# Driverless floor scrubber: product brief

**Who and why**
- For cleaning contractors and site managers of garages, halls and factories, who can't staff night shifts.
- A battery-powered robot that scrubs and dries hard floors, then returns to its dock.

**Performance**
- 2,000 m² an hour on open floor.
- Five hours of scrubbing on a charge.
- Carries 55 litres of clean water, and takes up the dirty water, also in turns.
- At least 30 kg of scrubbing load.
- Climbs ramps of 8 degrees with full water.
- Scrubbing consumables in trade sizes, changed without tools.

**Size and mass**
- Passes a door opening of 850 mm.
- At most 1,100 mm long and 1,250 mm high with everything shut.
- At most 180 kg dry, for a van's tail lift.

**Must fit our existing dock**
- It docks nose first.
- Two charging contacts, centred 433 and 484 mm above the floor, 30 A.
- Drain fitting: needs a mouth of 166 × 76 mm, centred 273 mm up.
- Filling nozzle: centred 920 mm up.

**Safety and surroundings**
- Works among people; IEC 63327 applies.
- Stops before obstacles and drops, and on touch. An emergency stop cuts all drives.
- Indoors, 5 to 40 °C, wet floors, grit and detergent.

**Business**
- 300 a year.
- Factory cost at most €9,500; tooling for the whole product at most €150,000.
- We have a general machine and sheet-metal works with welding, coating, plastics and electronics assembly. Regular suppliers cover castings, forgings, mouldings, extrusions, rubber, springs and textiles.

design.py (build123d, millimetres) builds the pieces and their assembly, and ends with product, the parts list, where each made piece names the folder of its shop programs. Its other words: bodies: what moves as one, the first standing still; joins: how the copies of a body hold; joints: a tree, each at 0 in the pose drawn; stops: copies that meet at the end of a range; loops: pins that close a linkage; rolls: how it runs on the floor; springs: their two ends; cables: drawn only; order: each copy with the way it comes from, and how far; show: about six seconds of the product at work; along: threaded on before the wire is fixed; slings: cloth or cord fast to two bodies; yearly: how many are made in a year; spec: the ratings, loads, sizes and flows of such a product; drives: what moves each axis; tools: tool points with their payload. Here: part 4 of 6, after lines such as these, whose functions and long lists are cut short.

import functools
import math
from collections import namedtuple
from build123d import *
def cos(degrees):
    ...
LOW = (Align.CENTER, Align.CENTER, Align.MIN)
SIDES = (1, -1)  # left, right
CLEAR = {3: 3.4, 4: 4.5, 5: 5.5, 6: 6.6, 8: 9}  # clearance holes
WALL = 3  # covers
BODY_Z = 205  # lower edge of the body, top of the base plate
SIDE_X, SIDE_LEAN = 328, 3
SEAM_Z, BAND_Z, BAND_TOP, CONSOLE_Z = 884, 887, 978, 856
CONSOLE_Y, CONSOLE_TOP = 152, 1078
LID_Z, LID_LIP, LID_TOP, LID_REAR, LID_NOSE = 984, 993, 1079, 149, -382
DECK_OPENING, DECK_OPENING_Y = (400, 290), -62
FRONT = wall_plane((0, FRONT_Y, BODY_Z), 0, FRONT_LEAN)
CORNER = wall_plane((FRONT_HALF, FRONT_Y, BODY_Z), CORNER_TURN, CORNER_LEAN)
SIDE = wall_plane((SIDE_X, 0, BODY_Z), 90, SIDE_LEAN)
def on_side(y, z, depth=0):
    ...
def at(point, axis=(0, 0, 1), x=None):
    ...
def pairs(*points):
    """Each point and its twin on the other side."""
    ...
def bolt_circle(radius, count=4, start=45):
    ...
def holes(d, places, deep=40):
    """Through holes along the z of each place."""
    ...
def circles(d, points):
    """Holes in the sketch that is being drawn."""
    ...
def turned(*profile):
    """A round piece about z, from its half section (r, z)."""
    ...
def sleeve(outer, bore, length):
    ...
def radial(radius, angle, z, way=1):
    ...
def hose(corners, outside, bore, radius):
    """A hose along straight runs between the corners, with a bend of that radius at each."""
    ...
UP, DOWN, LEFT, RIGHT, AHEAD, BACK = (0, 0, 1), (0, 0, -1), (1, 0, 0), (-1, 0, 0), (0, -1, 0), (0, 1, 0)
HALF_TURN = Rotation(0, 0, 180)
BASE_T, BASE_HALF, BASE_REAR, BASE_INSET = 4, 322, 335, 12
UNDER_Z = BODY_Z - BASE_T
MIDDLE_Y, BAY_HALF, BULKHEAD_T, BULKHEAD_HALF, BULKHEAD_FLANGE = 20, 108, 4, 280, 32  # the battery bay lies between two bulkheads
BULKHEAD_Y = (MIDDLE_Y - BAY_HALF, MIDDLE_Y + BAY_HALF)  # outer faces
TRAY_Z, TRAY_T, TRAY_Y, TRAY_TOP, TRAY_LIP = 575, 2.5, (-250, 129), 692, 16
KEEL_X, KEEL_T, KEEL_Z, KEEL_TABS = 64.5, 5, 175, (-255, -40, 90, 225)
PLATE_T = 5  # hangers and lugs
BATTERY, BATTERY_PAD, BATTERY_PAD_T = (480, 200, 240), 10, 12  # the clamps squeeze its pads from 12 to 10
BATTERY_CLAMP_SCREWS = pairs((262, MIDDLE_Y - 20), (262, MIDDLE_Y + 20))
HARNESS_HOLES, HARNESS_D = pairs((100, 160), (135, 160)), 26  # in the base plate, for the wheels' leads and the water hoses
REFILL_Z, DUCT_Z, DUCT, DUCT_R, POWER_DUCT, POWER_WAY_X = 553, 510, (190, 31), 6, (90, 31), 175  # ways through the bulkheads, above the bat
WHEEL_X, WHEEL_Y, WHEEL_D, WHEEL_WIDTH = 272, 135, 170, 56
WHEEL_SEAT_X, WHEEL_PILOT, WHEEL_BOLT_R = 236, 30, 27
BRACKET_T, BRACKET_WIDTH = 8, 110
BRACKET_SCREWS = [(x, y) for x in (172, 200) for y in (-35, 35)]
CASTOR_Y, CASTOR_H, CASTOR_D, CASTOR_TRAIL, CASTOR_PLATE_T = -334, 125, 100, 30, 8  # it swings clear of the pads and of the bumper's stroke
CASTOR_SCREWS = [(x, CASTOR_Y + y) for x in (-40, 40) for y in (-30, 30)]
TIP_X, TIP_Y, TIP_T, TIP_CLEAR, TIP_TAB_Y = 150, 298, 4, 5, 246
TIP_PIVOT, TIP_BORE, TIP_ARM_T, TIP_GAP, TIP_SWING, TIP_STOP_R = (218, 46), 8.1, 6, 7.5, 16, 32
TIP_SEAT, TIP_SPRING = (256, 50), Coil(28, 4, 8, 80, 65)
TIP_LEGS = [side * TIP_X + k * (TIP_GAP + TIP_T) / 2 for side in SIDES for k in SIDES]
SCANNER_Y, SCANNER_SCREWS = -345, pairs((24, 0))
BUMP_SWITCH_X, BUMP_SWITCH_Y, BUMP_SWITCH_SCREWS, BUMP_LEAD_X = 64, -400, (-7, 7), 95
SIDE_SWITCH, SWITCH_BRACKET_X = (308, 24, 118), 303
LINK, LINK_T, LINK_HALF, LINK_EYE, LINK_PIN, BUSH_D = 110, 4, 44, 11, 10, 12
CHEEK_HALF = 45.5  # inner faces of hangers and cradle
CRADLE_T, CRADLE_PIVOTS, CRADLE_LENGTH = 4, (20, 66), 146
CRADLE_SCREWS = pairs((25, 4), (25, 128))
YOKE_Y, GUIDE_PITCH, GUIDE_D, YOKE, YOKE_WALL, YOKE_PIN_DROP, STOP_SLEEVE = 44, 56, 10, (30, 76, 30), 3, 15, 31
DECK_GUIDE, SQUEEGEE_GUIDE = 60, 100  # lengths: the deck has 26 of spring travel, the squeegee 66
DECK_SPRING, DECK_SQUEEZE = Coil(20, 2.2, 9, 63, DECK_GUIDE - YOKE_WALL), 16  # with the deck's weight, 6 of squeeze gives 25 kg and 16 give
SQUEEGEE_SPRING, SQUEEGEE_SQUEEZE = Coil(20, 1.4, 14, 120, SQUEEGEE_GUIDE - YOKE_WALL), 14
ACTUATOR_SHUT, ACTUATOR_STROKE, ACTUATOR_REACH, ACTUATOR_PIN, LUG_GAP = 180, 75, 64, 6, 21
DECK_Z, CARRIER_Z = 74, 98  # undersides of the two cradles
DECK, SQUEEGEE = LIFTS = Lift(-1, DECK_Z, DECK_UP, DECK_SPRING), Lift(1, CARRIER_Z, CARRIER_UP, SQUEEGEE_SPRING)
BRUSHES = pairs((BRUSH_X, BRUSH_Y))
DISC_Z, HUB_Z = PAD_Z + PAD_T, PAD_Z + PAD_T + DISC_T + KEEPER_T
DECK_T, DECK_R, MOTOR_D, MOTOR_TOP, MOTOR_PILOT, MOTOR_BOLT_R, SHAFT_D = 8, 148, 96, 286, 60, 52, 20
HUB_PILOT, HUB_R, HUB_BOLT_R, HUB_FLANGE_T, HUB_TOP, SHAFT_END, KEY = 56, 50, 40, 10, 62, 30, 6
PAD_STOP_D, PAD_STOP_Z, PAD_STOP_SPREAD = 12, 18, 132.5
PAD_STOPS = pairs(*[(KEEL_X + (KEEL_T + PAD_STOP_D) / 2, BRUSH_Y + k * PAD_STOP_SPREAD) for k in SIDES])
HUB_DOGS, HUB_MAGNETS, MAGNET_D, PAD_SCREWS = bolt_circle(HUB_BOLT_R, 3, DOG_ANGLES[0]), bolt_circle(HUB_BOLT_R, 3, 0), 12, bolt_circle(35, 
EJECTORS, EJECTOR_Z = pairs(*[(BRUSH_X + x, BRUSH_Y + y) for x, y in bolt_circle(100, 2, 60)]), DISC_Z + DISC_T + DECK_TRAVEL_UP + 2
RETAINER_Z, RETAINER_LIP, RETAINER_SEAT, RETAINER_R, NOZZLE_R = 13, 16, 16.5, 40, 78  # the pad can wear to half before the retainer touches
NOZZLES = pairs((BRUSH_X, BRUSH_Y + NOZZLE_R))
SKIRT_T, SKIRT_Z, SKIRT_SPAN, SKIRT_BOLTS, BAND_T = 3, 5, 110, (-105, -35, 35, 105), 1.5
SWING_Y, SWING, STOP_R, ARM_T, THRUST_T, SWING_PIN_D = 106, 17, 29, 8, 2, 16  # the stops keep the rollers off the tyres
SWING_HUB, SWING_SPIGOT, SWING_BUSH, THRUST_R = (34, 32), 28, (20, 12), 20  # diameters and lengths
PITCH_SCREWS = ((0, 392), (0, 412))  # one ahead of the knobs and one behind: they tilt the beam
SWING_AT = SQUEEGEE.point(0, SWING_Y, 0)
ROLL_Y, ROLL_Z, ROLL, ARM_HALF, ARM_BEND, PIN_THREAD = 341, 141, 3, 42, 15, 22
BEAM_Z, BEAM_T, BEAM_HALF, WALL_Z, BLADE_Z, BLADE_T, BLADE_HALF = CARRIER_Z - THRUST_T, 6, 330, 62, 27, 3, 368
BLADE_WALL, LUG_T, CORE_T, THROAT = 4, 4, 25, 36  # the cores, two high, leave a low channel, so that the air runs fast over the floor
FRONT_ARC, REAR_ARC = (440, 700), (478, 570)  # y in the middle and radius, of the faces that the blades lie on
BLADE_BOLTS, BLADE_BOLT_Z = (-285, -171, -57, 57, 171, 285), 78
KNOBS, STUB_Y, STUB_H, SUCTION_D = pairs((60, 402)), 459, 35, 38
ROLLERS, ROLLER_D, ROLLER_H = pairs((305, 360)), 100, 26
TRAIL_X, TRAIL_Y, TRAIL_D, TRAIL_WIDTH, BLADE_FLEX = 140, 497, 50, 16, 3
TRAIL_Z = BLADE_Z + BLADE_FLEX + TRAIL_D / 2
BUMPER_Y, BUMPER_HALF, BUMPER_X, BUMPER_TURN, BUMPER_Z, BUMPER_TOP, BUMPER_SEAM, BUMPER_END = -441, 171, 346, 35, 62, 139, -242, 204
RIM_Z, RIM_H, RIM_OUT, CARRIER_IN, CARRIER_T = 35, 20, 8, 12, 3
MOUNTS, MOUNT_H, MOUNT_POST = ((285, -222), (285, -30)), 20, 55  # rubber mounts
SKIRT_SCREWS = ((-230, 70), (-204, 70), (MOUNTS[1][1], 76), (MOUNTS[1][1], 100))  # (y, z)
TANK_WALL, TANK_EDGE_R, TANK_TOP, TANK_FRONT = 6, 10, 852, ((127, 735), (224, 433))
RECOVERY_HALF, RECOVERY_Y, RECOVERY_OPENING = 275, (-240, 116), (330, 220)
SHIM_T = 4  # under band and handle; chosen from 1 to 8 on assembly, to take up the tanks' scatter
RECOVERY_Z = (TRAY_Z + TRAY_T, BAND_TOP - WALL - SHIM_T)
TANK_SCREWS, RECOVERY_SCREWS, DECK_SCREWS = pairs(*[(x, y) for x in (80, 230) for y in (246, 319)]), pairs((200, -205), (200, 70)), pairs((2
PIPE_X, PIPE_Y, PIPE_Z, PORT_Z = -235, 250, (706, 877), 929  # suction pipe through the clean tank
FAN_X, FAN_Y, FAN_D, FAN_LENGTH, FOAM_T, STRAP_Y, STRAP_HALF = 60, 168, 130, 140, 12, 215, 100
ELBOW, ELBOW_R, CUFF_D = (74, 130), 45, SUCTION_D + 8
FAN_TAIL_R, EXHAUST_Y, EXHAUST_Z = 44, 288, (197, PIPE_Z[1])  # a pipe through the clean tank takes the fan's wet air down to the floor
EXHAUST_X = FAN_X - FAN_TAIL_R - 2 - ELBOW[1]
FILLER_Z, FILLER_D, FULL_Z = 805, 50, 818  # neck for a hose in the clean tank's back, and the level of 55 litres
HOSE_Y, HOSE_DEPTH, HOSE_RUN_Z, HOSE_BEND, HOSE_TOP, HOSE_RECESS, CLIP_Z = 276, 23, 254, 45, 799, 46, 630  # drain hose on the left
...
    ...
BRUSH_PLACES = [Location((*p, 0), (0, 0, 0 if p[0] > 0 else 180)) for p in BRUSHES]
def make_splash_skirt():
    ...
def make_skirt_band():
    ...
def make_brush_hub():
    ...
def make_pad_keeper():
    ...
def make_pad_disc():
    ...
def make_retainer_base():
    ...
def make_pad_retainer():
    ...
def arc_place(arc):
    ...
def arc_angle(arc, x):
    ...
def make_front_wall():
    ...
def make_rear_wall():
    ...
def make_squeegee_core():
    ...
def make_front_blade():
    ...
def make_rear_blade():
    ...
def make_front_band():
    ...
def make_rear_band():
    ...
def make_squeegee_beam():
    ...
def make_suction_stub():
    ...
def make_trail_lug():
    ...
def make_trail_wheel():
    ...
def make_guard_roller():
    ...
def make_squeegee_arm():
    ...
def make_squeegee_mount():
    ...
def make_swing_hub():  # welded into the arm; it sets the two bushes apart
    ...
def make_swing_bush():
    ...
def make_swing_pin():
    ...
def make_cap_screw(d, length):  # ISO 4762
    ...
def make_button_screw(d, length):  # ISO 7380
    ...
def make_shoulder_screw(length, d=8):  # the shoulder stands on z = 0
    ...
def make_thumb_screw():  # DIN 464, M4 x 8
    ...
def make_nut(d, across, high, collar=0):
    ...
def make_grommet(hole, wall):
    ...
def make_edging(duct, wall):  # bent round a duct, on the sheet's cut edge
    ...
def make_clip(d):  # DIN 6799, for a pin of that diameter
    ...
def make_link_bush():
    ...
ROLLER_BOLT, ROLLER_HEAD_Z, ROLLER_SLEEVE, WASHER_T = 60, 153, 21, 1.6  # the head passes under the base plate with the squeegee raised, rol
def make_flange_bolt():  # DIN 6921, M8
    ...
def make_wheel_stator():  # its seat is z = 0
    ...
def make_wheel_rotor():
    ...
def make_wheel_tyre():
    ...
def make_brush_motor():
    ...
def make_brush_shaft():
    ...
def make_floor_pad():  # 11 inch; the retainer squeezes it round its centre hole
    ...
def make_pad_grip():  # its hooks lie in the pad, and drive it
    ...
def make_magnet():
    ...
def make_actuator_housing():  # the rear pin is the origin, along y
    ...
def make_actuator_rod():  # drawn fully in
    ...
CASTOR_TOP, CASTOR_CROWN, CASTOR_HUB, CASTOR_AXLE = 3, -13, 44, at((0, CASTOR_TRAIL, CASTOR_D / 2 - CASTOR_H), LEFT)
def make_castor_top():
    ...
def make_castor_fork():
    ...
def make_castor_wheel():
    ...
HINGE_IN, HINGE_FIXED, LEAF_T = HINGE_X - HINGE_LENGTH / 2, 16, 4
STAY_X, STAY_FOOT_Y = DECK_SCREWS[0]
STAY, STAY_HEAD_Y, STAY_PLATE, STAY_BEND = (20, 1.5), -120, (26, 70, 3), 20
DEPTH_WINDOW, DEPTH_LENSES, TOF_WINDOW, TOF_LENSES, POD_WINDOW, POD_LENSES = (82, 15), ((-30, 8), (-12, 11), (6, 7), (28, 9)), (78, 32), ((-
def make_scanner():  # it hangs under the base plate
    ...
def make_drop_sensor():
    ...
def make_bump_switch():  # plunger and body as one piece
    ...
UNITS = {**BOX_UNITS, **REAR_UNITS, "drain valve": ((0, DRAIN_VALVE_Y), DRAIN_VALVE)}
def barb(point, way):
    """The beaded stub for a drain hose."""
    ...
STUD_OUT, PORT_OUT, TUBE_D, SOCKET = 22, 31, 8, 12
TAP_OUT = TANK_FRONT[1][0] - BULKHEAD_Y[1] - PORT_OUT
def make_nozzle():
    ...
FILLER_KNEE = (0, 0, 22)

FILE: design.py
FILLER_MOUTH = Location(FILLER_KNEE, (45, 0, 0)) * Location((0, 0, 60))  # it looks up at 45 degrees, and its lip stands above the full level


def make_filler_neck():
    r = FILLER_D / 2
    with BuildPart() as neck:
        add(hose([(0, 0, -TANK_WALL), FILLER_KNEE, FILLER_MOUTH.position], FILLER_D, FILLER_D - 6, r + 8))
        add(sleeve(FILLER_D + 16, FILLER_D - 6, 4))
    return neck.part


def make_filler_cap():  # its vent lets the tank breathe
    r = FILLER_D / 2
    return turned((r, -14), (r + 5, -14), (r + 5, 2), (r + 3, 4), (3, 4), (3, 0), (r, 0))


def make_duckbill():  # it keeps the tank from running out at the front on a ramp
    r = HOSE_D / 2 - 2.2
    return turned((r - 2, 1.5), (r + 1.5, 1.5), (r + 1.5, 0), (r, 0), (r, -10), (2, -26), (0, -26), (0, -25), (r - 2, -9))


def make_fan():  # a bypass fan: the wet air leaves by the stub on its side, and doesn't pass the motor
    r, nose = FAN_D / 2, SUCTION_D / 2
    with BuildPart() as fan:
        add(turned((nose - 2, 0), (nose - 2, -22), (nose - 1, -22), (nose, -20), (nose, -3), (r - 10, 0), (r, 2), (r, 94), (FAN_TAIL_R, 96), (FAN_TAIL_R, FAN_LENGTH), (0, FAN_LENGTH), (0, 0)))
        with Locations(at((0, 0, EXHAUST_Y - FAN_Y), RIGHT)):
            Cylinder(nose, FAN_TAIL_R + 22, align=LOW)
            with Locations((0, 0, FAN_TAIL_R - 10)):
                Cylinder(nose - 2, 40, align=LOW, mode=Mode.SUBTRACT)
        with Locations((0, 0, FAN_LENGTH)):  # the motor's cooling air
            with PolarLocations(30, 8):
                Cylinder(8, 4, mode=Mode.SUBTRACT)
    return fan.part


def rubber_elbow(bore, outside, legs, radius):
    """From the origin, one leg runs down and the other ahead."""
    with BuildPart() as elbow:
        with BuildLine(Plane.YZ) as middle:
            FilletPolyline((0, -legs[0]), (0, 0), (-legs[1], 0), radius=radius)
        with BuildSketch(Plane.XY.offset(-legs[0])):
            Circle(outside / 2)
            Circle(bore / 2, mode=Mode.SUBTRACT)
        sweep(path=middle.line)
    return elbow.part


def make_suction_elbow():
    return rubber_elbow(SUCTION_D - 2, CUFF_D, ELBOW, ELBOW_R)  # stretched over its spigots


CUFF = (18, 22)  # over its stub, and over the hose


def make_suction_cuff():  # the stub's end is z = 0
    r = SUCTION_D / 2
    return turned((r - 1, -CUFF[0]), (CUFF_D / 2, -CUFF[0]), (CUFF_D / 2, CUFF[1] - 4), (r + 2, CUFF[1]), (r, CUFF[1]), (r, 0), (r - 1, 0))


REFILL_ELBOW = (60, 48)


def make_refill_elbow():
    return rubber_elbow(HOSE_D - 1.5, HOSE_D + 6, REFILL_ELBOW, 24)


CAGE_Y, CAGE_DEEP = 56, 105


def make_float_cage():  # its socket's mouth is the origin, and faces the rear
    with BuildPart() as cage:
        with Locations(at((0, 0, 0), AHEAD)):
            Cylinder(CUFF_D / 2, CAGE_Y, align=LOW)
        with Locations((0, -CAGE_Y, 0)):
            add(turned((0, 26), (29, 26), (29, -CAGE_DEEP), (0, -CAGE_DEEP)))
            add(turned((0, 23), (26, 23), (26, -20), (16, -22), (16, -24), (26, -24), (26, 3 - CAGE_DEEP), (0, 3 - CAGE_DEEP)), mode=Mode.SUBTRACT)
            with Locations((0, 0, -66)):
                with PolarLocations(28, 6):
                    Box(12, 14, 62, mode=Mode.SUBTRACT)
        with Locations(at((0, 0, 0), AHEAD)):
            Cylinder(SUCTION_D / 2 - 0.05, CAGE_Y, align=LOW, mode=Mode.SUBTRACT)
    return cage.part


def make_float_ball():  # it floats up to its seat; drawn at rest and fixed
    with BuildPart() as ball:
        with Locations((0, -CAGE_Y, 3 - CAGE_DEEP + 23)):
            Sphere(23)
    return ball.part


HOSE_CUFF_R, HOSE_RIB_R, RIB_PITCH, RIBS, BEND_RIBS = 15, 17, 9, 35, 6
HOSE_OUTSIDE, HOSE_BORE = 28, HOSE_D - 0.5  # stretched over the stubs
HOSE_KNEE = on_side(HOSE_Y, HOSE_RUN_Z, 0) - Vector(HOSE_DEPTH / cos(SIDE_LEAN), 0, 0)
DUMP_PORT = Vector(DRAIN_VALVE[0] / 2 + 1, DRAIN_VALVE_Y + DUMP_PORT_Y, HOSE_RUN_Z)
COCK_LENGTH, COCK_SLEEVE = 78, (20, 69)
HOSE_HEAD = at(HOSE_KNEE + SIDE.y_dir * (HOSE_TOP - HOSE_RUN_Z - COCK_LENGTH), SIDE.y_dir)


def make_drain_hose():  # from the recovery tank's drain along the left side; it is unclipped and laid down to empty the tank
    r, cuff, rib, end = HOSE_BORE / 2, HOSE_CUFF_R, HOSE_RIB_R, HOSE_TOP - HOSE_RUN_Z - HOSE_BEND - COCK_LENGTH
    foot, pivot = HOSE_KNEE + SIDE.y_dir * HOSE_BEND, HOSE_KNEE + (SIDE.y_dir + AHEAD) * HOSE_BEND
    rib_section = ((cuff - 1, 0), (rib, 2), (rib, 5), (cuff - 1, 7))
    ribs = [(x, 1 + k * RIB_PITCH + z) for k in range(RIBS) for x, z in rib_section]
    with BuildPart() as piece:
        with Locations(at(foot, SIDE.y_dir)):
            add(turned((r, 0), (cuff - 1, 0), *ribs, (cuff, RIBS * RIB_PITCH + 1), (cuff, end), (r, end)))
        add(hose([foot, HOSE_KNEE, (HOSE_KNEE.X, DUMP_PORT.Y, HOSE_RUN_Z), DUMP_PORT], HOSE_OUTSIDE, HOSE_BORE, HOSE_BEND - 0.5))
        ring = at(foot, SIDE.y_dir) * Location((0, 0, -3.5)) * turned((cuff - 2, 0), *rib_section[1:3], (cuff - 2, 7))
        add([ring.rotate(Axis(pivot, SIDE.z_dir), -(k + 0.5) * 90 / BEND_RIBS) for k in range(BEND_RIBS)])
    return piece.part


def make_drain_cock():  # the hose's head lies 46 below the water of a full tank; this keeps it shut until it is laid down and the sleeve is turned
    with BuildPart() as cock:
        add(turned((10.5, 0), (17, 0), (18, 1), (18, COCK_SLEEVE[0] - 0.1), (15, COCK_SLEEVE[0] - 0.1), (15, COCK_SLEEVE[1] + 0.1), (18, COCK_SLEEVE[1] + 0.1), (18, COCK_SLEEVE[1] + 3),
                   (20, COCK_SLEEVE[1] + 3.5), (20, COCK_LENGTH - 2), (18, COCK_LENGTH), (10.5, COCK_LENGTH), (10.5, 46), (0, 46), (0, 42), (10.5, 42)))
        barb((0, 0, 0), DOWN)
    return cock.part


def make_drain_cock_sleeve():
    low, high = COCK_SLEEVE
    grooves = [(x, low + up + z) for up in (3, 12) for x, z in ((20, 0), (18, 0.5), (18, 3), (20, 3.5))]
    return turned((15.1, low), (20, low), *grooves, (20, high), (15.1, high))


def make_hose_clamp():  # worm drive
    r = HOSE_OUTSIDE / 2 - 0.2
    with BuildPart() as clamp:
        with Locations((0, 0, -4.5)):
            add(sleeve(2 * r + 1.4, 2 * r, 9))
        with Locations(at((r + 4.2, 0, 0), BACK)):
            Cylinder(4, 18)
    return clamp.part


def make_hose_coupler():
    with BuildPart() as coupler:
        for way in (UP, DOWN):
            barb((0, 0, 0), way)
    return coupler.part


def make_hose_clip():
    z = HOSE_RECESS - HOSE_DEPTH
    with BuildPart() as clip:
        with BuildSketch(Plane.XZ):
            with Locations((0, z)):
                Circle(HOSE_CUFF_R + 2)
            Rectangle(18, z - 10, align=(Align.CENTER, Align.MIN))
            with Locations((0, z)):
                Circle(HOSE_CUFF_R, mode=Mode.SUBTRACT)
                Rectangle(2 * HOSE_CUFF_R - 3, 30, align=(Align.CENTER, Align.MIN), mode=Mode.SUBTRACT)
        extrude(amount=14, both=True)
        holes(CLEAR[6], [at((0, 0, 0))], 20)
        with Locations((0, 0, 3)):
            Cylinder(5.7, 12, align=LOW, mode=Mode.SUBTRACT)
    return clip.part


# Circuit boards, bare
def bare_board(size, screws):
    with BuildPart() as board:
        with BuildSketch():
            Rectangle(*size)
            circles(3.2, screws)
        extrude(amount=BOARD_T)
    return board.part


def make_control_board():
    return bare_board(CONTROL_BOARD, CONTROL_SCREWS)


def make_light_board():
    return bare_board(LIGHT_BOARD, pairs((LIGHT_SCREW_X, 0)))


# Where each copy lies
def on(places, *steps):
    """Each place, moved on by each of the steps in its own coordinates."""
    return [place * (step if isinstance(step, Location) else Location(step)) for place in places for step in steps]


def under(depth, x=0, y=0):
    """The place of a screw that comes from behind."""
    return Location((x, y, -depth), (180, 0, 0))


def upright(points, z, way=UP):
    return [at((*p, z), way, LEFT) for p in points]


def flipped(places):
    return on(places, Rotation(0, 180, 0))


def bay_face(way, x, z):
    return at((x, MIDDLE_Y + way * (BAY_HALF - BULKHEAD_T), z), (0, -way, 0), LEFT)


HOME = [Location()]
WHEELS = [at((side * WHEEL_SEAT_X, WHEEL_Y, WHEEL_D / 2), (side, 0, 0), BACK) for side in SIDES]
CASTOR = [Location((0, CASTOR_Y, CASTOR_H))]
BUMP_SWITCHES = [*upright(pairs((BUMP_SWITCH_X, BUMP_SWITCH_Y)), CASTOR_H), *[at(p, BACK, (0, 0, -side)) for side, p in zip(SIDES, pairs(SIDE_SWITCH))]]
MOUNT_FEET = upright(pairs(*MOUNTS), UNDER_Z - MOUNT_POST)
GUIDES = [guide for lift in LIFTS for guide in lift.guides(CRADLE_T)]
LINKS = [link for lift in LIFTS for link in lift.links]
LINK_PINS = [at((LINK_GRIP / 2 - 0.25, y, z), LEFT) for lift in LIFTS for _, y, z in lift.fixed]
CRADLE_PINS = [at((CRADLE_GRIP / 2 - 0.25, y, z), LEFT) for lift in LIFTS for _, y, z in lift.moving]
ACTUATOR_PINS = [*[at(lift.head + Vector(ACTUATOR_GRIP / 2 - 0.25, 0, 0), LEFT) for lift in LIFTS], *[at(lift.foot + Vector(ACTUATOR_GRIP / 2, 0, 0), LEFT) for lift in LIFTS]]
SWING_PLACE = [at(SWING_AT), at((0, ROLL_Y, ROLL_Z), BACK, UP) * HALF_TURN]  # the swing, and the roll
ROLLER_FEET = upright(ROLLERS, BEAM_Z + BEAM_T)
TRAIL_AXLES = [at((side * (TRAIL_X + LUG_T / 2), TRAIL_Y, TRAIL_Z), (side, 0, 0)) for side in SIDES]
TIP_AXLES = [at((side * (TIP_X + TIP_ARM_T / 2), TIP_Y, TIP_Z), (side, 0, 0)) for side in SIDES]
TIP_PINS = [at((side * (TIP_X - TRAIL_WIDTH / 2), *p), (side, 0, 0)) for side in SIDES for p in (TIP_PIVOT, TIP_STOP)]
BOX_FACE, REAR_FACE_Y = BOX_Y - BOX_T, BULKHEAD_Y[1]
UNIT_AT = {**{name: at((x, BOX_FACE, z), AHEAD, LEFT) for name, ((x, z), _) in BOX_UNITS.items()}, **{name: at((x, REAR_FACE_Y, z), BACK, RIGHT) for name, ((x, z), _) in REAR_UNITS.items()}, "drain valve": at((0, DRAIN_VALVE_Y, BODY_Z), UP, LEFT)}
STANDOFF_H = 8
STANDOFFS = [at((x, BOX_Y, BOX_Z + z), AHEAD) for x, z in CONTROL_SCREWS]
BOX_FEET = [at((x, BULKHEAD_Y[0], z), AHEAD) for x, z in BOX_MOUNTS]
COOLERS = [*BOX_FANS, *upright(BASE_FANS, BODY_Z)]
FAN_AT = [at((FAN_X, FAN_Y, PORT_Z), BACK, LEFT)]
SOUNDER, RADIO_AT = TIES[4], at((-110, 195, CONSOLE_TOP - WALL), DOWN, LEFT)
PANEL_PARTS = [at(BEACON_AT), STOP_BUTTON, KEY_SWITCH]
LIDAR = [DOME_FACE.location * Location((0, DOME_V, 0))]
POD_CAMERAS = on(POD_PLACES, POD_SEAT * Location((0, 0, -POD_WALL)))
CONTACT_SEATS = [on_front(*p, BEZEL_H, 180) for p in CONTACT_SCREWS]
DROP_POCKETS = [on_front(side * SENSOR_X, DROP_V, -WALL) for side in SIDES]
UPPER_POCKET, LOW_POCKET = on_front(0, REFILL_V, -WALL - THIN), on_front(0, POCKET_V)
LENS = CORNER.offset(-WALL / 2)
HOSE_CLIPS = [HOSE_CLIP, *[at((BULKHEAD_HALF, MIDDLE_Y + way * (BAY_HALF + CLIP_Y), HOSE_RUN_Z), LEFT, UP) for way in SIDES]]
REFILL_ELBOW_AT = UPPER_POCKET * Location((*POCKET_PORT, -POCKET_DEEP - THIN - 1 - REFILL_ELBOW[1]), (-90, 0, 0))
REFILL_JOINT = REFILL_ELBOW_AT * Location((0, 0, -REFILL_ELBOW[0]))
PORT_Y = REAR_FACE_Y + PORT_OUT
BAND_SEATS = [at((x, y, BAND_TOP + STAY[1] * (y == STAY_FOOT_Y))) for x, y in DECK_SCREWS]
TANK_SEATS = [*upright(TANK_SCREWS, UNDER_Z, DOWN), *upright(RECOVERY_SCREWS, TRAY_Z, DOWN)]


def spot_on(place, *point):
    return (place * Location(point)).position


def port(name, x, y):
    """A point in the plane of a water unit's ports."""
    return spot_on(UNIT_AT[name], x, y, PORT_OUT)


def port_floor(name, way):
    """Where a tube ends in the socket above (1) or below (-1) a strainer or valve."""
    return port(name, 0, way * (UNITS[name][1][1] / 2 + 1))


# The corners of the fixed hoses and tubes
PUMP_IN, PUMP_OUT = port("pump", 15 - UNITS["pump"][1][0] / 2, -UNITS["pump"][1][1] / 2 - 1), port("pump", -UNITS["pump"][1][0] / 2 - 1, 18)
STRAINER_RUN_Z, VALVE_TOP = (port_floor("filter", 1).Z + PUMP_IN.Z) / 2, BODY_Z + DRAIN_VALVE[2]
TUBES = {"Tap tube": [spot_on(OUTLET, 0, 9, TAP_OUT), (STRAINER_X, PORT_Y, OUTLET_AT[1]), port_floor("filter", -1)],  # its bend lets it spring into both sockets
         "Strainer tube": [port_floor("filter", 1), (STRAINER_X, PORT_Y, STRAINER_RUN_Z), (PUMP_IN.X, PORT_Y, STRAINER_RUN_Z), PUMP_IN],
         "Pump tube": [PUMP_OUT, (port_floor("valve", 1).X, PORT_Y, PUMP_OUT.Z), port_floor("valve", 1)]}
HOSES = {"Refill hose": [REFILL_JOINT.position, spot_on(REFILL_JOINT, 0, 0, -60), (REFILL_X, -300, 680), (REFILL_X, -300, REFILL_Z), spot_on(REFILL_PORT, 0, 0, 14 / -TANK_SLANT.z_dir.Z), spot_on(REFILL_PORT, 0, 0, 4)],
         "Tank hose": [spot_on(DRAIN_PORT, 0, 0, 4), (*DRAIN_AT, 515), (0, DRAIN_VALVE_Y, 370), (0, DRAIN_VALVE_Y, VALVE_TOP + 1)],
         "Dock hose": [(0, DRAIN_VALVE_Y - DRAIN_VALVE[1] / 2 - 1, HOSE_RUN_Z), (0, DRAIN_VALVE_Y - DRAIN_VALVE[1] / 2 - 30, HOSE_RUN_Z), spot_on(LOW_POCKET, *POCKET_PORT, -POCKET_DEEP - 28), spot_on(LOW_POCKET, *POCKET_PORT, -POCKET_DEEP - 4)]}


def clamp_at(end, toward):
    """Near the end of a hose, with its screw on the right or, on a hose that runs across, on top."""
    way = (Vector(*toward) - Vector(*end)).normalized()
    return at(Vector(*end) + way * 9, way, UP if abs(way.X) > 0.9 else RIGHT)


CLAMPS = {"Drain hose": [clamp_at(DUMP_PORT, DUMP_PORT + Vector(LEFT))], **{name: [clamp_at(*corners[:2]), clamp_at(*corners[:-3:-1])] for name, corners in HOSES.items()},
          "Refill elbow": [clamp_at(end, REFILL_ELBOW_AT.position) for end in (REFILL_JOINT.position, spot_on(REFILL_ELBOW_AT, 0, -REFILL_ELBOW[1], 0))]}


# Where leads plug in: the mouth of each socket, and the way that it faces
SOCKET_X, SOCKET_Y, FRONT_SOCKET_Y = 106, BOX_FACE - 33, BOX_FACE - 56
SOCKETS = {
    "computer": {**{name: ((-SOCKET_X, y, z), LEFT) for name, y, z in (("supply", -120, 490), ("screen", -138, 490), ("left pod", -138, 468), ("right pod", -120, 468), ("sounder", -120, 420), ("CAN", -138, 420), ("radio", -138, 396))},
                 **{name: ((x, FRONT_SOCKET_Y, z), AHEAD) for name, x, z in (("fans", -225, 400), ("lidar", -200, 490), ("forward", -185, 490), ("downward", -170, 465), ("range", -155, 440), ("scanner", -120, 400))}},
    "wheel driver": {name: ((SOCKET_X, y, z), RIGHT) for name, y, z in (("plus", -144, 418), ("minus", -114, 418), ("left", -130, 412), ("right", SOCKET_Y, 374), ("CAN", -146, 388), ("CAN out", -129, 429), ("stop", -122, 388))},
    "cleaning driver": {**{name: ((SOCKET_X, y, z), RIGHT) for name, y, z in (("plus", -131, 510), ("minus", -146, 498), ("fan", -126, 464), ("plus out", -144, 472), ("minus out", -114, 472), ("CAN", -146, 455))},
                        **{name: ((x, FRONT_SOCKET_Y, z), AHEAD) for name, x, z in (("left", 215, 470), ("right", 198, 470))}},
    "converter": {name: ((x, REAR_FACE_Y + 14, 318), UP) for name, x in (("in", 242), ("out", 222))}}
EDGE_PORTS = {"stop": -54, "pump": -44, "valve": -33, "squeegee": -21, "clean floats": -8, "supply": 5, "battery": 18, "contactors": 32, "key": 47}  # x on the control board's upper edge
FACE_PORTS = {"right lights": (-50, 8), "right sonars": (-50, -8), "bumper": (-50, -36), "computer": (-50, -22), "dirty float": (0, 7), "dock": (0, -8), "deck": (0, -22), "drain": (0, -38), "left lights": (50, 8), "left sonars": (50, -8), "drivers": (50, -22)}
LEAD_ENTRIES = {  # x, y and diameter of each lead where it passes the tray's floor; those in the middle pass beside the deck's actuator
    "right lights": (-50, -179, 3), "right sonars": (-50, -172, 3), "bumper": (-50, -165, 4), "left lights": (50, -179, 3), "left sonars": (50, -172, 3),
    "dirty float": (34, -179, 3), "dock": (34, -172, 3), "deck": (-38, -169, 4), "drain": (34, -165, 4),
    **{name: (x, FRONT_SOCKET_Y - 3.3 * d, d) for unit, d in (("computer", 4), ("cleaning driver", 6)) for name, ((x, _, _), way) in SOCKETS[unit].items() if way == AHEAD}}


def screws_of(units):
    return [place for name in units for place in on([UNIT_AT[name]], *pairs((UNITS[name][1][0] / 2 + EAR_OUT, 0, FOOT_T)))]


def blade_screws(arc, way):
    return on([arc_place(arc)], *[radial(arc[1] + way * (BLADE_T + BAND_T), arc_angle(arc, x), BLADE_BOLT_Z, way) for x in BLADE_BOLTS])


AT = {
    # Chassis
    "Base plate": HOME,
    "Keel": [Location((side * KEEL_X, 0, 0)) for side in SIDES],
    "Castor plate": HOME,
    "Scanner guard": HOME,
    "Link hanger": [Location((side * (CHEEK_HALF + PLATE_T / 2), MIDDLE_Y, 0)) for side in SIDES],
    "Anti-tip leg": [Location((x, 0, 0)) for x in TIP_LEGS],
    "Pad ejector": upright(EJECTORS, 0),
    "Pad stop": upright(PAD_STOPS, PAD_STOP_Z),
    "Switch bracket": [Location((0, SIDE_SWITCH[1] + PLATE_T / 2, 0), (0, 0, turn)) for turn in (0, 180)],
    "Front bulkhead": HOME,
    "Rear bulkhead": HOME,
    "Actuator lug": [Location((side * (LUG_GAP + PLATE_T) / 2, y, lift.head.Z), (0, 0, turn)) for y, lift, turn in zip(BULKHEAD_Y, LIFTS, (180, 0)) for side in SIDES],
    "Tank tray": HOME,
    "Base grommet": upright([*HARNESS_HOLES, *pairs((BUMP_LEAD_X, CASTOR_Y))], BODY_Z),
    "Duct edging": [bay_face(way, 0, z) for way in (-1, 1) for z in (REFILL_Z, DUCT_Z)],
    "Power duct edging": [bay_face(1, POWER_WAY_X, DUCT_Z)],
    # Running gear
    "Wheel bracket": [Location((0, WHEEL_Y, 0), (0, 0, turn)) for turn in (0, 180)],
    "Wheel bracket screw": upright([(side * x, WHEEL_Y + y) for side in SIDES for x, y in BRACKET_SCREWS], BODY_Z),
    "Wheel motor stator": WHEELS,
    "Wheel motor rotor": WHEELS,
    "Tyre": WHEELS,
    "Wheel motor screw": on(WHEELS, *[under(BRACKET_T, *p) for p in bolt_circle(WHEEL_BOLT_R)]),
    "Castor top": CASTOR,
    "Castor fork": CASTOR,
    "Castor wheel": on(CASTOR, CASTOR_AXLE),
    "Castor screw": upright(CASTOR_SCREWS, CASTOR_H - CASTOR_TOP, DOWN),
    "Anti-tip arm": [Location((side * TIP_X, 0, 0)) for side in SIDES],
    "Anti-tip spring": [at(p) for p in pairs((TIP_X, *TIP_SEAT))],
    "Anti-tip pin": TIP_PINS,
    "Anti-tip pin nut": on(TIP_PINS, under(0)),
    "Anti-tip wheel": on(TIP_AXLES, (0, 0, 0.2)),
    "Anti-tip axle": TIP_AXLES,
    "Anti-tip lock nut": on(TIP_AXLES, under(TIP_ARM_T)),
    "Laser scanner": [Location((0, SCANNER_Y, UNDER_Z))],
    "Scanner screw": upright([(x, SCANNER_Y) for x, _ in SCANNER_SCREWS], BODY_Z),
    "Rear drop sensor": upright(REAR_DROPS, UNDER_Z - 6, DOWN),
    "Bumper switch": BUMP_SWITCHES,
    "Bumper switch screw": on(BUMP_SWITCHES, *[under(20, 0, y) for y in BUMP_SWITCH_SCREWS]),
    # Lifts
    "Lift link": LINKS,
    "Link bush": on(LINKS, *[at((side * LINK_HALF, y, 0), (side, 0, 0)) for y in (0, LINK) for side in SIDES]),
    "Lift cradle": [lift.cradle for lift in LIFTS],
    "Hanger pin": LINK_PINS,
    "Cradle pin": CRADLE_PINS,
    "Link pin clip": [*on(LINK_PINS, under(LINK_GRIP + 0.025)), *on(CRADLE_PINS, under(CRADLE_GRIP + 0.025))],
    "Series spring": GUIDES[:2],
    "Squeegee spring": GUIDES[2:],
    "Spring stop sleeve": GUIDES,
    "Spring yoke": [lift.cradle * Location((0, YOKE_Y, CRADLE_T + lift.fitted)) for lift in LIFTS],
    "Yoke guide screw": GUIDES[:2],
    "Long guide screw": GUIDES[2:],
    "Guide lock nut": on(GUIDES, under(CRADLE_T)),
    "Actuator housing": [lift.actuator for lift in LIFTS],
    "Actuator rod": [lift.actuator * Location((0, 0, lift.out)) for lift in LIFTS],
    "Actuator pin": ACTUATOR_PINS,
    "Actuator pin clip": on(ACTUATOR_PINS, under(ACTUATOR_GRIP + 0.025)),
    # Brush deck
    "Deck plate": HOME,
    "Cradle screw": on([DECK.cradle], *[(*p, CRADLE_T) for p in CRADLE_SCREWS]),
    "Brush motor": upright(BRUSHES, 0),
    "Brush motor shaft": upright(BRUSHES, 0),
    "Brush motor screw": on(upright(BRUSHES, DECK_Z), *[under(DECK_T, *p) for p in bolt_circle(MOTOR_BOLT_R)]),
    "Brush hub": upright(BRUSHES, 0),

    "Hub magnet": on(upright(BRUSHES, HUB_Z), *[(*p, 0) for p in HUB_MAGNETS]),
    "Hub dog": on(upright(BRUSHES, HUB_Z), *[under(0, *p) for p in HUB_DOGS]),
    "Hub washer": upright(BRUSHES, SHAFT_END - 5),
    "Hub screw": upright(BRUSHES, SHAFT_END - 5, DOWN),
    "Pad keeper": upright(BRUSHES, 0),
    "Pad disc": upright(BRUSHES, 0),
    "Pad grip": upright(BRUSHES, 0),
    "Floor pad": upright(BRUSHES, 0),
    "Retainer base": upright(BRUSHES, 0),
    "Pad retainer": upright(BRUSHES, 0),
    "Retainer screw": on(upright(BRUSHES, RETAINER_SEAT), *[under(0, *p) for p in PAD_SCREWS]),
    "Splash skirt": BRUSH_PLACES,
    "Skirt band": BRUSH_PLACES,
    "Skirt band screw": on(BRUSH_PLACES, *[radial(DECK_R + SKIRT_T + BAND_T, a, DECK_Z - DECK_T / 2) for a in SKIRT_BOLTS]),
    "Solution nozzle": upright(NOZZLES, DECK_Z),
    # Squeegee
    "Squeegee arm": HOME,
    "Squeegee mount": HOME,
    "Swing hub": on(SWING_PLACE, (0, 0, -THRUST_T)),
    "Swing bush": on(SWING_PLACE, under(0), (0, 0, -SWING_HUB[1] - 2 * THRUST_T)),
    "Swing pin": SWING_PLACE,
    "Swing pin nut": [place * Location((0, 0, plate)) for place, plate in zip(SWING_PLACE, (CRADLE_T, ARM_T))],
    "Swing stop screw": on(SWING_PLACE, under(0, 0, STOP_R)),
    "Swing stop nut": [place * Location((0, STOP_R, plate)) for place, plate in zip(SWING_PLACE, (CRADLE_T, ARM_T))],
    "Pitch screw": upright(PITCH_SCREWS, BEAM_Z - 16, DOWN),
    "Pitch screw nut": upright(PITCH_SCREWS, BEAM_Z - ARM_T, DOWN),
    "Squeegee beam": HOME,
    "Front wall": [arc_place(FRONT_ARC)],
    "Rear wall": [arc_place(REAR_ARC)],
    "Squeegee core": [Location((0, 0, BEAM_Z - layer * CORE_T), (0, turn, 0)) for layer in (0.5, 1.5) for turn in (0, 180)],
    "Suction stub": upright([(0, STUB_Y)], BEAM_Z + BEAM_T),
    "Trail wheel lug": [Location((side * TRAIL_X, 0, 0)) for side in SIDES],
    "Trail wheel": on(TRAIL_AXLES, (0, 0, 0.2)),
    "Trail wheel axle": TRAIL_AXLES,
    "Trail wheel lock nut": on(TRAIL_AXLES, under(LUG_T)),
    "Front blade": [arc_place(FRONT_ARC)],
    "Rear blade": [arc_place(REAR_ARC)],
    "Front blade band": [arc_place(FRONT_ARC)],
    "Rear blade band": [arc_place(REAR_ARC)],
    "Blade screw": [*blade_screws(FRONT_ARC, -1), *blade_screws(REAR_ARC, 1)],
    "Guard roller": on(ROLLER_FEET, (0, 0, WASHER_T)),
    "Roller sleeve": on(ROLLER_FEET, (0, 0, WASHER_T)),
    "Roller washer": on(ROLLER_FEET, (0, 0, 0), (0, 0, WASHER_T + ROLLER_SLEEVE)),
    "Roller nut": on(ROLLER_FEET, (0, 0, 2 * WASHER_T + ROLLER_SLEEVE)),
    "Roller bolt": upright(ROLLERS, ROLLER_HEAD_Z),
    "Squeegee knob": upright(KNOBS, BEAM_Z + BEAM_T),
    # Electrics
    "Battery pad": upright([(0, MIDDLE_Y + 55 * side) for side in SIDES], BODY_Z),
    "Battery": upright([(0, MIDDLE_Y)], BODY_Z + BATTERY_PAD),
    "Battery clamp": [Location((0, MIDDLE_Y, 0), (0, 0, turn)) for turn in (0, 180)],
    "Battery clamp screw": upright(BATTERY_CLAMP_SCREWS, BODY_Z + 2),
    "Electronics tray": HOME,
    "Tray clinch nut": [*on(screws_of(BOX_UNITS), under(FOOT_T + BOX_T)), *on(BOX_COVER_SCREWS, under(2 * BOX_T)), *on(BOX_FANS, *[under(BOX_T, *p) for p in COOLER_SCREWS])],
    "Tray edging": [at((0, BOX_FACE, DUCT_Z), AHEAD, LEFT)],
    "Electronics cover": HOME,
    "Lead seal": upright([(0, LEAD_WINDOW_Y)], BOX_FLOOR - SEAL_T),
    "Electronics cover screw": BOX_COVER_SCREWS,
    "Electronics mount": BOX_FEET,
    "Electronics mount screw": on(BOX_FEET, (0, 0, BOX_MOUNT + BOX_T)),
    "Navigation computer": [UNIT_AT["computer"]],
    "Wheel driver": [UNIT_AT["wheel driver"]],
    "Cleaning driver": [UNIT_AT["cleaning driver"]],
    "Box unit screw": screws_of(BOX_UNITS),
    "Cooling fan": COOLERS,
    "Cooling fan screw": on(COOLERS, *[(*p, COOLER[1]) for p in COOLER_SCREWS]),
    "Control board": [at((0, BOX_Y - STANDOFF_H, BOX_Z), AHEAD, LEFT)],
    "Board standoff": STANDOFFS,
    "Control board screw": on(STANDOFFS, (0, 0, STANDOFF_H + BOARD_T)),
    "Main contactor": [UNIT_AT["main contactor"]],
    "Second contactor": [UNIT_AT["second contactor"]],
    "Charge contactor": [UNIT_AT["charge contactor"]],
    "Main fuse": [UNIT_AT["fuse"]],
    "Branch fuse": [UNIT_AT["branch fuse"]],
    "Lift fuse": [UNIT_AT["lift fuse"]],
    "Charge fuse": [UNIT_AT["charge fuse"]],
    "Converter": [UNIT_AT["converter"]],
    "Rear unit screw": screws_of([*REAR_UNITS, "drain valve"]),
    # Water and air
    "Solution pump": [UNIT_AT["pump"]],
    "Solution filter": [UNIT_AT["filter"]],
    "Solution valve": [UNIT_AT["valve"]],
    "Drain valve": [UNIT_AT["drain valve"]],
    "Clean tank": HOME,
    "Recovery tank": HOME,
    "Tank insert": [*CLEAN_INSERTS, *RECOVERY_INSERTS],
    "Tank washer": TANK_SEATS,
    "Clean tank screw": upright(TANK_SCREWS, UNDER_Z - WASHER_T, DOWN),
    "Recovery tank screw": upright(RECOVERY_SCREWS, TRAY_Z - WASHER_T, DOWN),
    "Tank shim": [*upright(DECK_SCREWS, RECOVERY_Z[1]), *upright(HANDLE_FEET, TANK_TOP)],
    "Hose spigot": [REFILL_PORT, DRAIN_PORT],
    "Air spigot": AIR_PORTS,
    "Suction pipe": upright([(PIPE_X, PIPE_Y)], PIPE_Z[0]),
    "Exhaust pipe": upright([(EXHAUST_X, EXHAUST_Y)], EXHAUST_Z[0]),
    "Overflow pipe": upright([OVERFLOW_AT], EXHAUST_Z[0]),
    "Lower tank tie": flipped(TIES[:3]),
    "Upper tank tie": flipped(TIES[3:]),
    "Tank boss": [OUTLET, CLEAN_DRAIN],
    "Rear sonar": [tie for tie in TIES if tie is not SOUNDER],
    "Sounder": [SOUNDER],
    "Suction cuff": [at((0, STUB_Y, BEAM_Z + BEAM_T + STUB_H)), at((PIPE_X, PIPE_Y, PIPE_Z[0]), DOWN)],
    "Suction elbow": [Location((PIPE_X, PIPE_Y, PORT_Z)), at((PIPE_X, RECOVERY_Y[1] - TANK_WALL - 1 - ELBOW[1], PORT_Z), RIGHT, DOWN), Location((EXHAUST_X, EXHAUST_Y, PORT_Z), (0, 0, 90))],
    "Float cage": [Location((FAN_X, RECOVERY_Y[1] - TANK_WALL, PORT_Z))],
    "Float ball": [Location((FAN_X, RECOVERY_Y[1] - TANK_WALL, PORT_Z))],
    "Float switch": FLOATS,
    "Full switch": [FULL_FLOAT],
    "Float seal": [*FLOATS, FULL_FLOAT],
    "Filler neck": [FILLER],
    "Filler cap": on([FILLER], FILLER_MOUTH),
    "Refill check valve": on([REFILL_PORT], (0, 0, SPIGOT_OUT)),
    "Angle tap": on([OUTLET], (0, 0, TANK_BOSS_OUT)),
    "Tank drain cock": on([CLEAN_DRAIN], (0, 0, TANK_BOSS_OUT)),
    "Tank gasket": upright([(0, DECK_OPENING_Y)], RECOVERY_Z[1]),
    "Tank collar": upright([(0, DECK_OPENING_Y)], RECOVERY_Z[1] - COLLAR_SQUEEZE),
    "Tank cover": upright([(0, DECK_OPENING_Y)], RECOVERY_Z[1] + GASKET_T),
    "Debris basket": upright([(BASKET_X, DECK_OPENING_Y)], RECOVERY_Z[1]),
    "Suction fan": FAN_AT,
    "Fan silencer": on(FAN_AT, (0, 0, 2)),
    "Fan duct": on(FAN_AT, (0, 0, -47)),
    "Fan strap": [Location((FAN_X, STRAP_Y, PORT_Z))],
    "Fan strap screw": upright(STRAP_SCREWS, TANK_TOP + BAND_T),
    "Drain hose": HOME,
    "Drain cock": [HOSE_HEAD],
    "Drain cock sleeve": [HOSE_HEAD],
    "Hose clip": HOSE_CLIPS,
    "Hose clip screw": on(HOSE_CLIPS, (0, 0, 3)),
    "Refill hose": HOME,
    "Tank hose": HOME,
    "Dock hose": HOME,
    "Hose coupler": [REFILL_JOINT],
    "Hose clamp": [place for places in CLAMPS.values() for place in places],
    "Tap tube": HOME,
    "Strainer tube": HOME,
    "Pump tube": HOME,
    # Front
    "Sensor mast": HOME,
    "Mast grommet": on([*[on_front(side * SENSOR_X, v) for v in (SONAR_V, CAP_V) for side in SIDES], *both_corners(LIGHT_LEADS, 0)], under(MAST_IN + MAST_T)),
    "Clinch nut": [*upright(MAST_FEET, BODY_Z + MAST_T), *upright(HINGE_SCREWS, BAND_TOP - WALL - MAST_T, DOWN), *upright(COVER_FOOT_SCREWS, BODY_Z + COVER_T), *on(cover_screws(TRAY_IN + TRAY_T), under(0)), *upright(BATTERY_CLAMP_SCREWS, UNDER_Z, DOWN)],
    "Foot screw": upright([*MAST_FEET, *COVER_FOOT_SCREWS], UNDER_Z, DOWN),
    "Fascia": [FRONT.location],
    "Bezel": [FRONT.location],
    "Contact carrier": [on_front(0, CONTACT_V, BEZEL_H - INSULATOR[2])],
    "Charging bar": [on_front(0, CONTACT_V + k * CONTACT_PITCH / 2, BEZEL_H) for k in SIDES],
    "Contact sleeve": CONTACT_SEATS,
    "Contact washer": on(CONTACT_SEATS, (0, 0, INSULATOR[2] + THIN)),
    "Charging bar screw": on(CONTACT_SEATS, (0, 0, INSULATOR[2] + THIN + CONTACT_WASHER_T)),
    "Dock sensor": [on_front(0, CONTACT_V, BEZEL_H - INSULATOR[2])],
    "Dock pocket": [LOW_POCKET, UPPER_POCKET],
    "Refill elbow": [REFILL_ELBOW_AT],
    "Refill flap": [on_front(0, BAND_Z - BODY_Z + 1)],
    "Drop sensor pocket": DROP_POCKETS,
    "Drop sensor": on(DROP_POCKETS, DROP_SEAT * Location((0, 0, -DROP_WALL))),
    "Twin sonar": [on_front(side * SENSOR_X, SONAR_V) for side in SIDES],
    "Front sonar": [on_front(side * SENSOR_X, CAP_V) for side in SIDES],
    "Side sonar": [SIDE_CAP_FACE.location, mirrored(SIDE_CAP_FACE)],
    "Depth camera": CAMERAS[:2],
    "Depth camera window": CAMERAS[:2],
    "Range camera": CAMERAS[2:],
    "Range camera window": CAMERAS[2:],
    "Range camera lens": on(CAMERAS[2:], *[(x, 0, 0) for x, _ in TOF_LENSES]),
    "Camera bar": BARS,
    "Camera screw": on(BARS, *[under(BAR_T / 2, side * CAMERA_SCREW_X) for side in SIDES]),
    "Camera bar screw": BAR_SCREWS,
    "Left corner panel": HOME,
    "Right corner panel": HOME,
    "Left upright lens": HOME,
    "Right upright lens": HOME,
    "Slanted lens": [LENS.location, *flipped([mirrored(LENS)])],
    "Light board": LIGHT_BOARDS,
    "Light board screw": LIGHT_SCREWS,
    "Left shoulder": [SHOULDER_VIEW.location],
    "Right shoulder": [mirrored(SHOULDER_VIEW)],
    "Panel boss": [*BOSSES, *BUMPER_BOSSES],
    "Boss screw": [*on(BOSSES, under(BOSS_H + MAST_T)), *on(BUMPER_BOSSES, under(BOSS_H + CARRIER_T))],
    "Left side cover": HOME,
    "Right side cover": HOME,
    "Cover spacer": cover_screws(COVER_T + COVER_SPACER),
    "Cover screw": cover_screws(0),
    # Top
    "Band": HOME,
    "Band washer": BAND_SEATS,
    "Band screw": on(BAND_SEATS, (0, 0, WASHER_T)),
    "Dome housing": [DOME_FACE.location],
    "Lidar": LIDAR,
    "Lidar screw": on(LIDAR, *[under(DOME_BOSS[1] + THIN, side * DOME_BOSS[0]) for side in SIDES]),
    "Left camera pod": POD_PLACES[:1],
    "Right camera pod": POD_PLACES[1:],
    "Pod screw": on(POD_SCREWS, under(WALL)),
    "Side camera": POD_CAMERAS,
    "Side camera window": POD_CAMERAS,
    "Beacon base": PANEL_PARTS[:1],
    "Beacon lamp": PANEL_PARTS[:1],
    "Beacon cap": PANEL_PARTS[:1],
    "Emergency stop": [STOP_BUTTON],
    "Emergency stop head": [STOP_BUTTON],
    "Key switch": [KEY_SWITCH],
    "Panel nut": on(PANEL_PARTS, under(WALL)),
    "Battery isolator": [ISOLATOR],
    "Charging socket": [CHARGE_SOCKET],
    "Large panel nut": on([ISOLATOR, CHARGE_SOCKET], under(WALL)),
    "Touch screen": [SCREEN_FACE.location],
    "Touch screen glass": [SCREEN_FACE.location],
    "Screen screw": on(SCREEN_SCREWS, under(WALL)),
    "Radio module": [RADIO_AT],
    "Handle bracket": [Location((side * HANDLE_FOOT_X, 0, 0)) for side in SIDES],
    "Handle bracket screw": upright(HANDLE_FEET, TANK_TOP + SHIM_T + HANDLE_T),
    "Left handle ear": HOME,
    "Right handle ear": HOME,
    "Handle bar": [at((-BAR_LENGTH / 2, *BAR_AT), LEFT)],
    "Handle washer": EAR_SCREWS,
    "Handle screw": on(EAR_SCREWS, (0, 0, WASHER_T)),
    "Left hinge foot": HOME,
    "Left hinge leaf": HOME,
    "Right hinge foot": HOME,
    "Right hinge leaf": HOME,
    "Hinge screw": upright(HINGE_SCREWS, BAND_TOP + LEAF_T),
    "Lid": HOME,
    "Lid pull": [at((0, PULL_Y, LID_TOP))],
    "Lid stay": [Location((side * STAY_X, 0, 0)) for side in SIDES],
    "Stay plate": [at(p) for p in pairs((STAY_X, STAY_HEAD_Y, LID_TOP - WALL))],
    "Lid buffer": upright(pairs((200, LID_REAR - 3.5)), BAND_TOP, DOWN),
    # Bumper
    "Bumper post": MOUNT_FEET,
    "Bumper post screw": upright(pairs(*MOUNTS), BODY_Z),
    "Bumper mount": on(MOUNT_FEET, under(0)),
    "Bumper mount screw": on(MOUNT_FEET, under(MOUNT_H + CARRIER_T)),
    "Bumper carrier": HOME,
    "Skirt hanger": [Location((side * CARRIER_LINE[4][0], MOUNTS[1][1], 0), (0, 0, 90 - 90 * side)) for side in SIDES],
    "Front bumper": HOME,
    "Left side skirt": HOME,
    "Right side skirt": HOME,
    "Side skirt screw": [at((side * (SKIRT_IN - CARRIER_T), y, z), (-side, 0, 0)) for side in SIDES for y, z in SKIRT_SCREWS],
    "Front rim": HOME,
    "Side rim": [Location((side * (SKIRT_IN + 3), BUMPER_END - SKIRT_LENGTH / 2, RIM_Z), (0, 0, 90 - 90 * side)) for side in SIDES],
}


def placed(piece, name):
    return [place * piece for place in AT[name]]


if __name__ == "__main__":
    assembly = Compound(children=[
        *placed(make_base_plate(), "Base plate"),  # Base plate
        *placed(make_keel(), "Keel"),  # Keel
        *placed(make_castor_plate(), "Castor plate"),  # Castor plate
        *placed(make_scanner_guard(), "Scanner guard"),  # Scanner guard
        *placed(make_hanger(), "Link hanger"),  # Link hanger
        *placed(make_anti_tip_leg(), "Anti-tip leg"),  # Anti-tip leg
        *placed(make_pad_ejector(), "Pad ejector"),  # Pad ejector
        *placed(make_pad_stop(), "Pad stop"),  # Pad stop
        *placed(make_switch_bracket(), "Switch bracket"),  # Switch bracket
        *placed(make_bulkhead(-1), "Front bulkhead"),  # Front bulkhead
        *placed(make_bulkhead(1), "Rear bulkhead"),  # Rear bulkhead
        *placed(make_actuator_lug(), "Actuator lug"),  # Actuator lug
        *placed(make_tank_tray(), "Tank tray"),  # Tank tray
        *placed(make_grommet(HARNESS_D, BASE_T), "Base grommet"),  # Base grommet
        *placed(make_edging(DUCT, BULKHEAD_T), "Duct edging"),  # Duct edging
        *placed(make_edging(POWER_DUCT, BULKHEAD_T), "Power duct edging"),  # Power duct edging
        *placed(make_wheel_bracket(), "Wheel bracket"),  # Wheel bracket
        *placed(make_cap_screw(8, 12), "Wheel bracket screw"),  # Wheel bracket screw
        *placed(make_wheel_stator(), "Wheel motor stator"),  # Wheel motor stator
        *placed(make_wheel_rotor(), "Wheel motor rotor"),  # Wheel motor rotor
        *placed(make_wheel_tyre(), "Tyre"),  # Tyre
        *placed(make_cap_screw(8, 20), "Wheel motor screw"),  # Wheel motor screw
        *placed(make_castor_top(), "Castor top"),  # Castor top
        *placed(make_castor_fork(), "Castor fork"),  # Castor fork
        *placed(make_castor_wheel(), "Castor wheel"),  # Castor wheel
        *placed(make_cap_screw(8, 12), "Castor screw"),  # Castor screw
        *placed(make_anti_tip_arm(), "Anti-tip arm"),  # Anti-tip arm
        *placed(make_coil(TIP_SPRING), "Anti-tip spring"),  # Anti-tip spring
        *placed(make_shoulder_screw(TRAIL_WIDTH), "Anti-tip pin"),  # Anti-tip pin
        *placed(make_nut(6, 10, 5.2, 1.8), "Anti-tip pin nut"),  # Anti-tip pin nut
        *placed(make_trail_wheel(), "Anti-tip wheel"),  # Anti-tip wheel
        *placed(make_shoulder_screw(TRAIL_WIDTH), "Anti-tip axle"),  # Anti-tip axle
        *placed(make_nut(6, 10, 3.2), "Anti-tip lock nut"),  # Anti-tip lock nut
        *placed(make_scanner(), "Laser scanner"),  # Laser scanner
        *placed(make_cap_screw(4, 10), "Scanner screw"),  # Scanner screw
        *placed(make_drop_sensor(), "Rear drop sensor"),  # Rear drop sensor
        *placed(make_bump_switch(), "Bumper switch"),  # Bumper switch
        *placed(make_cap_screw(4, 25), "Bumper switch screw"),  # Bumper switch screw
        *placed(make_lift_link(), "Lift link"),  # Lift link
        *placed(make_link_bush(), "Link bush"),  # Link bush
        *placed(make_lift_cradle(), "Lift cradle"),  # Lift cradle
        *placed(make_pin(LINK_PIN, LINK_GRIP), "Hanger pin"),  # Hanger pin
        *placed(make_pin(LINK_PIN, CRADLE_GRIP), "Cradle pin"),  # Cradle pin
        *placed(make_clip(LINK_PIN), "Link pin clip"),  # Link pin clip
        *placed(make_coil(DECK_SPRING), "Series spring"),  # Series spring
        *placed(make_coil(SQUEEGEE_SPRING), "Squeegee spring"),  # Squeegee spring
        *placed(sleeve(14, GUIDE_D + 0.5, STOP_SLEEVE), "Spring stop sleeve"),  # Spring stop sleeve
        *placed(make_spring_yoke(), "Spring yoke"),  # Spring yoke
        *placed(make_shoulder_screw(DECK_GUIDE, GUIDE_D), "Yoke guide screw"),  # Yoke guide screw
        *placed(make_shoulder_screw(SQUEEGEE_GUIDE, GUIDE_D), "Long guide screw"),  # Long guide screw
        *placed(make_nut(8, 13, 6.8, 2.4), "Guide lock nut"),  # Guide lock nut
        *placed(make_actuator_housing(), "Actuator housing"),  # Actuator housing
        *placed(make_actuator_rod(), "Actuator rod"),  # Actuator rod
        *placed(make_pin(ACTUATOR_PIN, ACTUATOR_GRIP), "Actuator pin"),  # Actuator pin
        *placed(make_clip(ACTUATOR_PIN), "Actuator pin clip"),  # Actuator pin clip
        *placed(make_deck_plate(), "Deck plate"),  # Deck plate
        *placed(make_cap_screw(6, 12), "Cradle screw"),  # Cradle screw
        *placed(make_brush_motor(), "Brush motor"),  # Brush motor
        *placed(make_brush_shaft(), "Brush motor shaft"),  # Brush motor shaft
        *placed(make_cap_screw(8, 20), "Brush motor screw"),  # Brush motor screw
        *placed(make_brush_hub(), "Brush hub"),  # Brush hub
        *placed(make_magnet(), "Hub magnet"),  # Hub magnet
        *placed(make_cap_screw(6, 10), "Hub dog"),  # Hub dog
        *placed(sleeve(24, 8.4, 4), "Hub washer"),  # Hub washer
        *placed(make_cap_screw(8, 20), "Hub screw"),  # Hub screw

        *placed(make_pad_keeper(), "Pad keeper"),  # Pad keeper
        *placed(make_pad_disc(), "Pad disc"),  # Pad disc
        *placed(make_pad_grip(), "Pad grip"),  # Pad grip
        *placed(make_floor_pad(), "Floor pad"),  # Floor pad
        *placed(make_retainer_base(), "Retainer base"),  # Retainer base
        *placed(make_pad_retainer(), "Pad retainer"),  # Pad retainer
        *placed(make_button_screw(4, 16), "Retainer screw"),  # Retainer screw
        *placed(make_splash_skirt(), "Splash skirt"),  # Splash skirt
        *placed(make_skirt_band(), "Skirt band"),  # Skirt band
        *placed(make_button_screw(4, 12), "Skirt band screw"),  # Skirt band screw
        *placed(make_nozzle(), "Solution nozzle"),  # Solution nozzle
        *placed(make_squeegee_arm(), "Squeegee arm"),  # Squeegee arm
        *placed(make_squeegee_mount(), "Squeegee mount"),  # Squeegee mount
        *placed(make_swing_hub(), "Swing hub"),  # Swing hub
        *placed(make_swing_bush(), "Swing bush"),  # Swing bush
        *placed(make_swing_pin(), "Swing pin"),  # Swing pin
        *placed(make_nut(10, 16, 8.4, 3), "Swing pin nut"),  # Swing pin nut
        *placed(make_cap_screw(6, 16), "Swing stop screw"),  # Swing stop screw
        *placed(make_nut(6, 10, 5.2, 1.8), "Swing stop nut"),  # Swing stop nut
        *placed(make_cap_screw(6, 16), "Pitch screw"),  # Pitch screw
        *placed(make_nut(6, 10, 3.2), "Pitch screw nut"),  # Pitch screw nut
        *placed(make_squeegee_beam(), "Squeegee beam"),  # Squeegee beam
        *placed(make_front_wall(), "Front wall"),  # Front wall
        *placed(make_rear_wall(), "Rear wall"),  # Rear wall
        *placed(make_squeegee_core(), "Squeegee core"),  # Squeegee core
        *placed(make_suction_stub(), "Suction stub"),  # Suction stub
        *placed(make_trail_lug(), "Trail wheel lug"),  # Trail wheel lug
        *placed(make_trail_wheel(), "Trail wheel"),  # Trail wheel
        *placed(make_shoulder_screw(TRAIL_WIDTH), "Trail wheel axle"),  # Trail wheel axle
        *placed(make_nut(6, 10, 5.2, 1.8), "Trail wheel lock nut"),  # Trail wheel lock nut
        *placed(make_front_blade(), "Front blade"),  # Front blade
        *placed(make_rear_blade(), "Rear blade"),  # Rear blade
        *placed(make_front_band(), "Front blade band"),  # Front blade band
        *placed(make_rear_band(), "Rear blade band"),  # Rear blade band
        *placed(make_thumb_screw(), "Blade screw"),  # Blade screw
        *placed(make_guard_roller(), "Guard roller"),  # Guard roller
        *placed(sleeve(12, 8.4, ROLLER_SLEEVE), "Roller sleeve"),  # Roller sleeve
        *placed(sleeve(16, 8.4, WASHER_T), "Roller washer"),  # Roller washer
        *placed(make_nut(8, 13, 4), "Roller nut"),  # Roller nut
        *placed(make_flange_bolt(), "Roller bolt"),  # Roller bolt
